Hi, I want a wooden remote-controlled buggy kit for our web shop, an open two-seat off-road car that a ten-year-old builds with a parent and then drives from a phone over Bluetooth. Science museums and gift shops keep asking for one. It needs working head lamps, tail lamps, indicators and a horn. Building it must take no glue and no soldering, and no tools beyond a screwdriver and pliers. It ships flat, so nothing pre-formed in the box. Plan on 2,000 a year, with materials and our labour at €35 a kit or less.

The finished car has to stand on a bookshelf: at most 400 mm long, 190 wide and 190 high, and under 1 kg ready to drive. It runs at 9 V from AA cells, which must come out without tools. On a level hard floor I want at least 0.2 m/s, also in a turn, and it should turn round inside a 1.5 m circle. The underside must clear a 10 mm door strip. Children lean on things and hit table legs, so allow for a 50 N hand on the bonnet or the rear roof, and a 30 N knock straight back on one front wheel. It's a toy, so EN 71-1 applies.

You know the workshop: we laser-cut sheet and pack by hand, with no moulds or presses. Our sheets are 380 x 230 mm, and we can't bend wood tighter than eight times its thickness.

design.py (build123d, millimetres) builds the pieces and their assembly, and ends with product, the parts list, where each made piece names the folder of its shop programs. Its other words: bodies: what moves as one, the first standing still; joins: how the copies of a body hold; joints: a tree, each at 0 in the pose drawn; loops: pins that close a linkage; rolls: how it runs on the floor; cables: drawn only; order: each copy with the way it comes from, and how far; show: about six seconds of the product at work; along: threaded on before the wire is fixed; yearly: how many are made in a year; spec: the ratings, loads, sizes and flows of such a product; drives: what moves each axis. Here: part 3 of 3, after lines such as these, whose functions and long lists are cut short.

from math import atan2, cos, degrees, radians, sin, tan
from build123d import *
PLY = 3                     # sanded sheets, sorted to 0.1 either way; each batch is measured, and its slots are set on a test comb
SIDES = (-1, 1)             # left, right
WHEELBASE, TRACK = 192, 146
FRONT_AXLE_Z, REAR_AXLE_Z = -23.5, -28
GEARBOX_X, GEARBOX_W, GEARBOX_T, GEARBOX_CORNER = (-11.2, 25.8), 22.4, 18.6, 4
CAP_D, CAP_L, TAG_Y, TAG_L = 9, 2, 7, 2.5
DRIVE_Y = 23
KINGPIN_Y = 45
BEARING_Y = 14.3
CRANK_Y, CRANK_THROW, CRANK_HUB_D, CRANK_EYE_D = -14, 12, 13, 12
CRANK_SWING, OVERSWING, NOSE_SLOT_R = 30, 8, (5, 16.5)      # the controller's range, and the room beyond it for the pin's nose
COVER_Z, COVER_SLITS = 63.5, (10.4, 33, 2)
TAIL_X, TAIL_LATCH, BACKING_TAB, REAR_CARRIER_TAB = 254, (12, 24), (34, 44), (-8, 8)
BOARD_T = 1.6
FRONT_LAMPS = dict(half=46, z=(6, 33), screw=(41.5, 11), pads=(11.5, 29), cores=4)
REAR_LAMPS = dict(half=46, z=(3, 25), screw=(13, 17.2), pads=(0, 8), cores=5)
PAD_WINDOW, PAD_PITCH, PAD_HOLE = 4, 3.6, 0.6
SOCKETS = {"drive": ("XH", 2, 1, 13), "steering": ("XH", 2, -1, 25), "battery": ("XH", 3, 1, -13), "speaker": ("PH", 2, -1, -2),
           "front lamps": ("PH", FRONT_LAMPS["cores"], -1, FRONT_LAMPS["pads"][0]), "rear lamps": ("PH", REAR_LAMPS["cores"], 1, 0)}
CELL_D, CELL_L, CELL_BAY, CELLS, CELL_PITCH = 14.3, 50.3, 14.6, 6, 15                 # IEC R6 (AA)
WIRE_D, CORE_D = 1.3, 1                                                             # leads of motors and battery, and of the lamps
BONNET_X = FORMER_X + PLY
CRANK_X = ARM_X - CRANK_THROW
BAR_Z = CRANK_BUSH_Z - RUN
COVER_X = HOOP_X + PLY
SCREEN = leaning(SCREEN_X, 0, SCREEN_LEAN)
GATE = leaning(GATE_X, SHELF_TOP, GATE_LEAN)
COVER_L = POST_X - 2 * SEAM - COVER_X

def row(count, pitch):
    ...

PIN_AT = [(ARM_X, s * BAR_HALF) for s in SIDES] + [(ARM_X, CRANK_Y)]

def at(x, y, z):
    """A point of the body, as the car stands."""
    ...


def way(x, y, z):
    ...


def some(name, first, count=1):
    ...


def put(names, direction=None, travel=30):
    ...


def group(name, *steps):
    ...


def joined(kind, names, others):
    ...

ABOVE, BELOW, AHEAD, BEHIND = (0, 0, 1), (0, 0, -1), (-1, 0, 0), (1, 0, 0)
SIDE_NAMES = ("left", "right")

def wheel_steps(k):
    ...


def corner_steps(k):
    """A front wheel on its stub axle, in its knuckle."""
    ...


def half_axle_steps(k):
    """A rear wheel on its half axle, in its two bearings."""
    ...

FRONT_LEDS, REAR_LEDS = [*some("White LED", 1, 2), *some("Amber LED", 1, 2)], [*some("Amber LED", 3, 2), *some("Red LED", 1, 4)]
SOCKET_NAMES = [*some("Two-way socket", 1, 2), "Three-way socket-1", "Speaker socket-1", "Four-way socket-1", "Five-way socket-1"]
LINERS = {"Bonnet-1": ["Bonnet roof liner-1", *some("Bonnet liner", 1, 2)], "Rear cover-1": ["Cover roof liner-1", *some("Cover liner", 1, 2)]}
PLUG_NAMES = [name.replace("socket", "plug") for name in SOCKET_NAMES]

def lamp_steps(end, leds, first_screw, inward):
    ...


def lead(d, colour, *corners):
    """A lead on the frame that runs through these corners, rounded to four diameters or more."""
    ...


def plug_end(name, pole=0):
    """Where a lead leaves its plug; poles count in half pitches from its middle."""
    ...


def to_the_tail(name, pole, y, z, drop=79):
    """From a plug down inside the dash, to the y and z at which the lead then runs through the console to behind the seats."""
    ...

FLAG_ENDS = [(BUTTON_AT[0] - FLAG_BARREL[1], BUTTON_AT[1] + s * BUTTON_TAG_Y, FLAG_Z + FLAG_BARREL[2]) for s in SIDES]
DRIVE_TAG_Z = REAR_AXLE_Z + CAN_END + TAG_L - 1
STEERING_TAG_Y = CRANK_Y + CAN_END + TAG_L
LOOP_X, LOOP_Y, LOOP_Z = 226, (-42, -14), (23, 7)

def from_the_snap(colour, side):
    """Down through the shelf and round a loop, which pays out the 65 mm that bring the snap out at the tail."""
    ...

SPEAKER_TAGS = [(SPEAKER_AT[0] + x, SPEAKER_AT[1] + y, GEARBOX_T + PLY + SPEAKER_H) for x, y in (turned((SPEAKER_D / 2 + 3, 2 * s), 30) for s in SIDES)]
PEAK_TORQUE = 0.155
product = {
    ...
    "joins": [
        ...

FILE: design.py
        *joined("press", [*some("Carrier leg", 1, 2), *some("Dowel pin", 1, 2), "Speaker bridge-1"], "Board carrier-1"),
        *joined("solder", ["Controller-1", "Radio-1", *SOCKET_NAMES], "Motor board-1"),
        *([p, s, "press"] for p, s in zip(PLUG_NAMES, SOCKET_NAMES)),         # the plugs hold by their contacts and two small ramps
        *joined("press", some("Receptacle", 1, 2), "Power button-1"),
        *joined("solder", FRONT_LEDS, "Front lamp board-1"), *joined("solder", REAR_LEDS, "Rear lamp board-1"),
    ],
    "joints": [
        # Each half axle runs in two bearings of the frame, which carry the car. The gearmotor hangs between them on its shaft, and the floor's window
        #   takes its torque. The joint is named at that shaft only
        {"name": "drive", "type": "hinge", "on": "frame", "moves": "rear axle", "at": at(WHEELBASE, DRIVE_Y, REAR_AXLE_Z), "axis": [0, -1, 0]},
        {"name": "steer", "type": "hinge", "on": "frame", "moves": "crank", "at": at(CRANK_X, CRANK_Y, GEARBOX_T / 2), "axis": way(*ABOVE), "range": [-CRANK_SWING, CRANK_SWING]},
        *({"name": f"{side} kingpin", "type": "hinge", "on": "frame", "moves": f"{side} knuckle", "at": at(0, s * KINGPIN_Y, FRONT_AXLE_Z), "axis": way(*ABOVE)}
          for s, side in zip(SIDES, SIDE_NAMES)),
        {"name": "left link", "type": "hinge", "on": "left knuckle", "moves": "tie bar", "at": at(*PIN_AT[0], BAR_Z + PLY / 2), "axis": way(*ABOVE)},
        *({"name": f"{side} front wheel", "type": "hinge", "on": f"{side} knuckle", "moves": f"{side} front wheel",
           "at": at(0, s * (KINGPIN_Y + BEARING_Y + PLY / 2), FRONT_AXLE_Z), "axis": [0, -1, 0]} for s, side in zip(SIDES, SIDE_NAMES)),
    ],
    "loops": [
        {"between": ["tie bar", "right knuckle"], "at": at(*PIN_AT[1], BAR_Z + PLY / 2), "axis": way(*ABOVE)},
        {"between": ["tie bar", "crank"], "type": "slot", "at": at(*PIN_AT[2], BAR_Z + PLY / 2), "axis": way(*ABOVE), "along": way(*BEHIND)},
    ],
    # Both are the gearmotor at 6 V, which stalls at 0.175 N m: "rated" is at 0.5 A, "peak" at the driver's limit of 1.1 A, "speed" without load.
    "drives": [{"joint": joint, "by": [f"Gearbox-{n}", f"Output shaft-{n}"], "rated": 0.06, "peak": PEAK_TORQUE, "speed": 480, "brake": False} for n, joint in ((1, "drive"), (2, "steer"))],
    "rolls": {"along": [-1, 0, 0], "wheels": [["left front wheel", "Tyre-1"], ["right front wheel", "Tyre-2"], ["drive", "Tyre-3", "Tyre-4"]], "driven_by": "drive"},

    # Rails: 9 V from six AA cells, 2.4 A at most, through the fuse at the holder and the power button (the only hard stop: it cuts drives and logic)
    #   to the H-bridges; 5 V, 0.2 A for controller, radio, sensor, lamps and speaker, from a low-dropout regulator behind its own diode and capacitor.
    # Drive motor: bridge A of the DRV8848, pulsed down to 6 V and limited to 1.1 A, by the "drive" plug and two leads through the console.
    # Steering motor: bridge B, the same, by the "steering" plug and two leads. The controller reads the crank's angle from the Hall sensor on the
    #   motor board, 200 times a second, runs it to the angle asked for and holds it there; let go, it returns to straight ahead.
    # Stall: the controller reads both bridges' shunts, and rests a motor after a second at its limit; each motor also has a resettable fuse of 0.5 A.
    # Pushed by hand, the drive motor feeds the bridges' rail; a TVS diode holds that rail under the 16 V of its capacitors.
    # Lamps: controller outputs, by four leads to the front (ground, head, left, right) and five to the rear (ground, tail, brake, left, right).
    # Speaker: a transistor, two leads. There are no brakes, and no lead crosses a joint.
    "cables": [
        lead(WIRE_D, "red", *from_the_snap("red", -1), (186, LOOP_Y[0], LOOP_Z[1]), (186, *FLAG_ENDS[0][1:]), FLAG_ENDS[0]),
        lead(WIRE_D, "red", *to_the_tail("battery", -2, -4.2, 2), (185, -4.2, 2), (205, *FLAG_ENDS[1][1:]), FLAG_ENDS[1]),
        lead(WIRE_D, "black", *from_the_snap("black", 1), (186, -4.2, LOOP_Z[1]), *reversed(to_the_tail("battery", 2, -4.2, LOOP_Z[1], 74))),
        *(lead(WIRE_D, colour, *to_the_tail("drive", s, 4.2, 5.3 - s), (WHEELBASE + s * TAG_Y, 4.2, 5.3 - s), (WHEELBASE + s * TAG_Y, 4.2, DRIVE_TAG_Z),
               (WHEELBASE + s * TAG_Y, DRIVE_Y - 1, DRIVE_TAG_Z)) for s, colour in zip(SIDES, ("blue", "yellow"))),
        lead(WIRE_D, "blue", plug_end("steering", 1), (-10, *plug_end("steering", 1)[1:]), (-10, STEERING_TAG_Y - 1, plug_end("steering")[2]), (-10, STEERING_TAG_Y - 1, GEARBOX_T / 2),
             (CRANK_X - TAG_Y - 0.25, STEERING_TAG_Y - 1, GEARBOX_T / 2)),
        lead(WIRE_D, "yellow", plug_end("steering", -1), (-14, *plug_end("steering", -1)[1:]), (-14, STEERING_TAG_Y + 5.5, plug_end("steering")[2]), (-14, STEERING_TAG_Y + 5.5, GEARBOX_T / 2),
             (CRANK_X + TAG_Y, STEERING_TAG_Y + 5.5, GEARBOX_T / 2), (CRANK_X + TAG_Y, STEERING_TAG_Y, GEARBOX_T / 2)),
        *(lead(WIRE_D, colour, plug_end("speaker", s), (plug_end("speaker")[0] - 4, *plug_end("speaker", s)[1:]), tag) for s, tag, colour in zip(SIDES, SPEAKER_TAGS, ("red", "black"))),
        *(lead(CORE_D, colour, plug_end("front lamps", pole), (-26, *plug_end("front lamps", pole)[1:]), (-42, FRONT_LAMPS["pads"][0] + pole * PAD_PITCH / 2, FRONT_LAMPS["pads"][1]),
               (BONNET_X + PLY + BOARD_T, FRONT_LAMPS["pads"][0] + pole * PAD_PITCH / 2, FRONT_LAMPS["pads"][1])) for pole, colour in zip(row(4, 2), ("green", "black", "white", "orange"))),
        *(lead(CORE_D, colour, *to_the_tail("rear lamps", pole, pole * 0.6, 2.2), (210, pole * 0.6, 2.2), (230, pole * PAD_PITCH / 2, REAR_LAMPS["pads"][1]),
               (TAIL_X - 2 * PLY - BOARD_T, pole * PAD_PITCH / 2, REAR_LAMPS["pads"][1])) for pole, colour in zip(row(5, 2), ("green", "white", "black", "brown", "orange"))),
    ],
    "order": [
        *(wheel_steps(k) for k in range(4)), *(corner_steps(k) for k in range(2)), *(half_axle_steps(k) for k in range(2)),
        group("rear axle", put(["Gearbox-1", "Motor-1", "Output shaft-1"]), *(put(f"@{side} half axle", (0, s, 0)) for s, side in zip(SIDES, SIDE_NAMES))),
        group("sensor arm", put("Sensor arm-1"), put(some("Magnet", 1, 2), ABOVE, 10)),
        *(group(f"pin {n}", put(pin), put(f"Pin bush-{n}", ABOVE, 20)) for n, pin in enumerate(("Link pin-1", "Link pin-2", "Crank pin-1"), 1)),
        lamp_steps("Front", FRONT_LEDS, 1, BEHIND), lamp_steps("Rear", REAR_LEDS, 3, AHEAD),
        group("nose", put("Former-1"), put("@front lamps", BEHIND, 20), put("Grille-1", AHEAD, 20), put("Gusset-1", AHEAD, 20)),
        group("tail", put("Tail backing-1"), put("@rear lamps", AHEAD, 20), put("Tail panel-1", BEHIND, 20)),
        group("motor board", put("Motor board-1"), put(["Controller-1", "Radio-1", *SOCKET_NAMES], ABOVE, 15)),
        group("carrier", put("Board carrier-1"), put(some("Carrier leg", 1, 2), BELOW, 15), put(["Speaker-1", *some("Board spacer", 1, 2)], ABOVE, 15),
              put("Speaker bridge-1", ABOVE, 15), put("@motor board", ABOVE, 20), put(some("Board screw", 1, 2), ABOVE, 20), put(some("Lock nut", 5, 2), BELOW, 25)),
        *(group(name, put(wall), *(put(f"{side}-{k + 1}", (0, s, 0), 15) for k, s in enumerate(SIDES)))
          for name, wall, side in (("dash", "Dash panel-1", "Dash side"), ("console", "Console rib-1", "Console side"), ("cab", "Seat support-1", "Cab side"))),
        group("cockpit", put("@console"), put("Console top-1", ABOVE, 10), put("@dash", AHEAD, 15), put("@cab", BEHIND, 15)),
        group("windscreen", put("Windscreen-1"), put("Dash top-1", SCREEN.z_dir, 15), put("Bonnet spine-1", -SCREEN.z_dir, 15)),
        # The works glue the liners on while the skins are still flat
        *(group(name, put(skin), put(LINERS[skin][0], BELOW, 20), *(put(side, (0, -s, 0), 10) for side, s in zip(LINERS[skin][1:], SIDES)))
          for name, skin in (("bonnet", "Bonnet-1"), ("rear cover", "Rear cover-1"))),
        group("shelf", put("Shelf-1"), put("Battery cradle-1", ABOVE, 10), put(some("Roof rib", 1, 2), ABOVE, 15)),
        group("battery", put("Battery holder-1"), put(some("Cell", 1, CELLS), ABOVE, 20), put(["Battery snap-1", "Battery fuse-1"], AHEAD, 15)),
        put("Floor-1"), put(["Gearbox-2", "Motor-2", "Output shaft-2"], ABOVE), put(some("Dowel pin", 1, 2), ABOVE), put("@sensor arm", ABOVE),
        put("Crank collar-1", BELOW), put("Crank-1", BELOW), put("Crank-2", BELOW), put("Power button-1", BELOW), put(some("Receptacle", 1, 2), ABOVE, 15),
        put("@left corner", BELOW, 60), put("@right corner", BELOW, 60), put("Tie bar-1", BELOW, 60), *(put(f"@pin {n}", BELOW, 70) for n in (1, 2, 3)),
        put("@rear axle", BELOW, 60), put(some("Bulkhead", 1, 4), BELOW, 70),
        put([*some("Front lower plate", 1, 2), *some("Rear lower plate", 1, 2)], BELOW),
        put("@carrier", ABOVE, 50), put("@nose", ABOVE, 60), put("@tail", ABOVE, 50), put("@cockpit", ABOVE, 70),
        *(put(name, (edge, 0, 0), 10) for name, (_, _, edge, _) in zip(PLUG_NAMES, SOCKETS.values())),
        put("Roll hoop-1", ABOVE, 80), put("Seat-1", AHEAD, 30), put("@windscreen", SCREEN.y_dir, 70),
        put("@bonnet", ABOVE, 110), put("@rear cover", ABOVE, 110),
        *(put([f"Front mudguard-{k + 1}", f"Rear mudguard-{k + 1}"], (0, s, 0)) for k, s in enumerate(SIDES)),
        # The snap hangs out of the tail on its leads while the shelf slides in under it, and then goes on the loaded holder.
        put("@shelf", BEHIND, 100), put("@battery", BEHIND, 90), put("Tail gate-1", GATE.y_dir, 45), put("Spoiler-1", BEHIND, 35),
    ],
    "show": [
        {"light": True, "seconds": 0.5},
        {"move": {"drive": 360}, "seconds": 1.5},
        {"move": {"steer": CRANK_SWING, "drive": 500}, "seconds": 1},
        {"move": {"steer": -CRANK_SWING, "drive": 640}, "seconds": 1.2},
        {"move": {"steer": 0, "drive": 0}, "seconds": 2},
    ],
    "spec": {"size": [350, 170, 170], "grams": 875, "volts": 9,
             "loads": [{"on": "Bonnet spine-1", "newtons": 50, "way": [0, 0, -1]}, {"on": "Rear cover-1", "newtons": 50, "way": [0, 0, -1], "at": at(COVER_X + COVER_L / 2, 0, COVER_Z)},
                       {"on": "Wheel disc-1", "newtons": 30, "way": [1, 0, 0]}, {"joint": "drive", "newton_metres": PEAK_TORQUE}]},
}
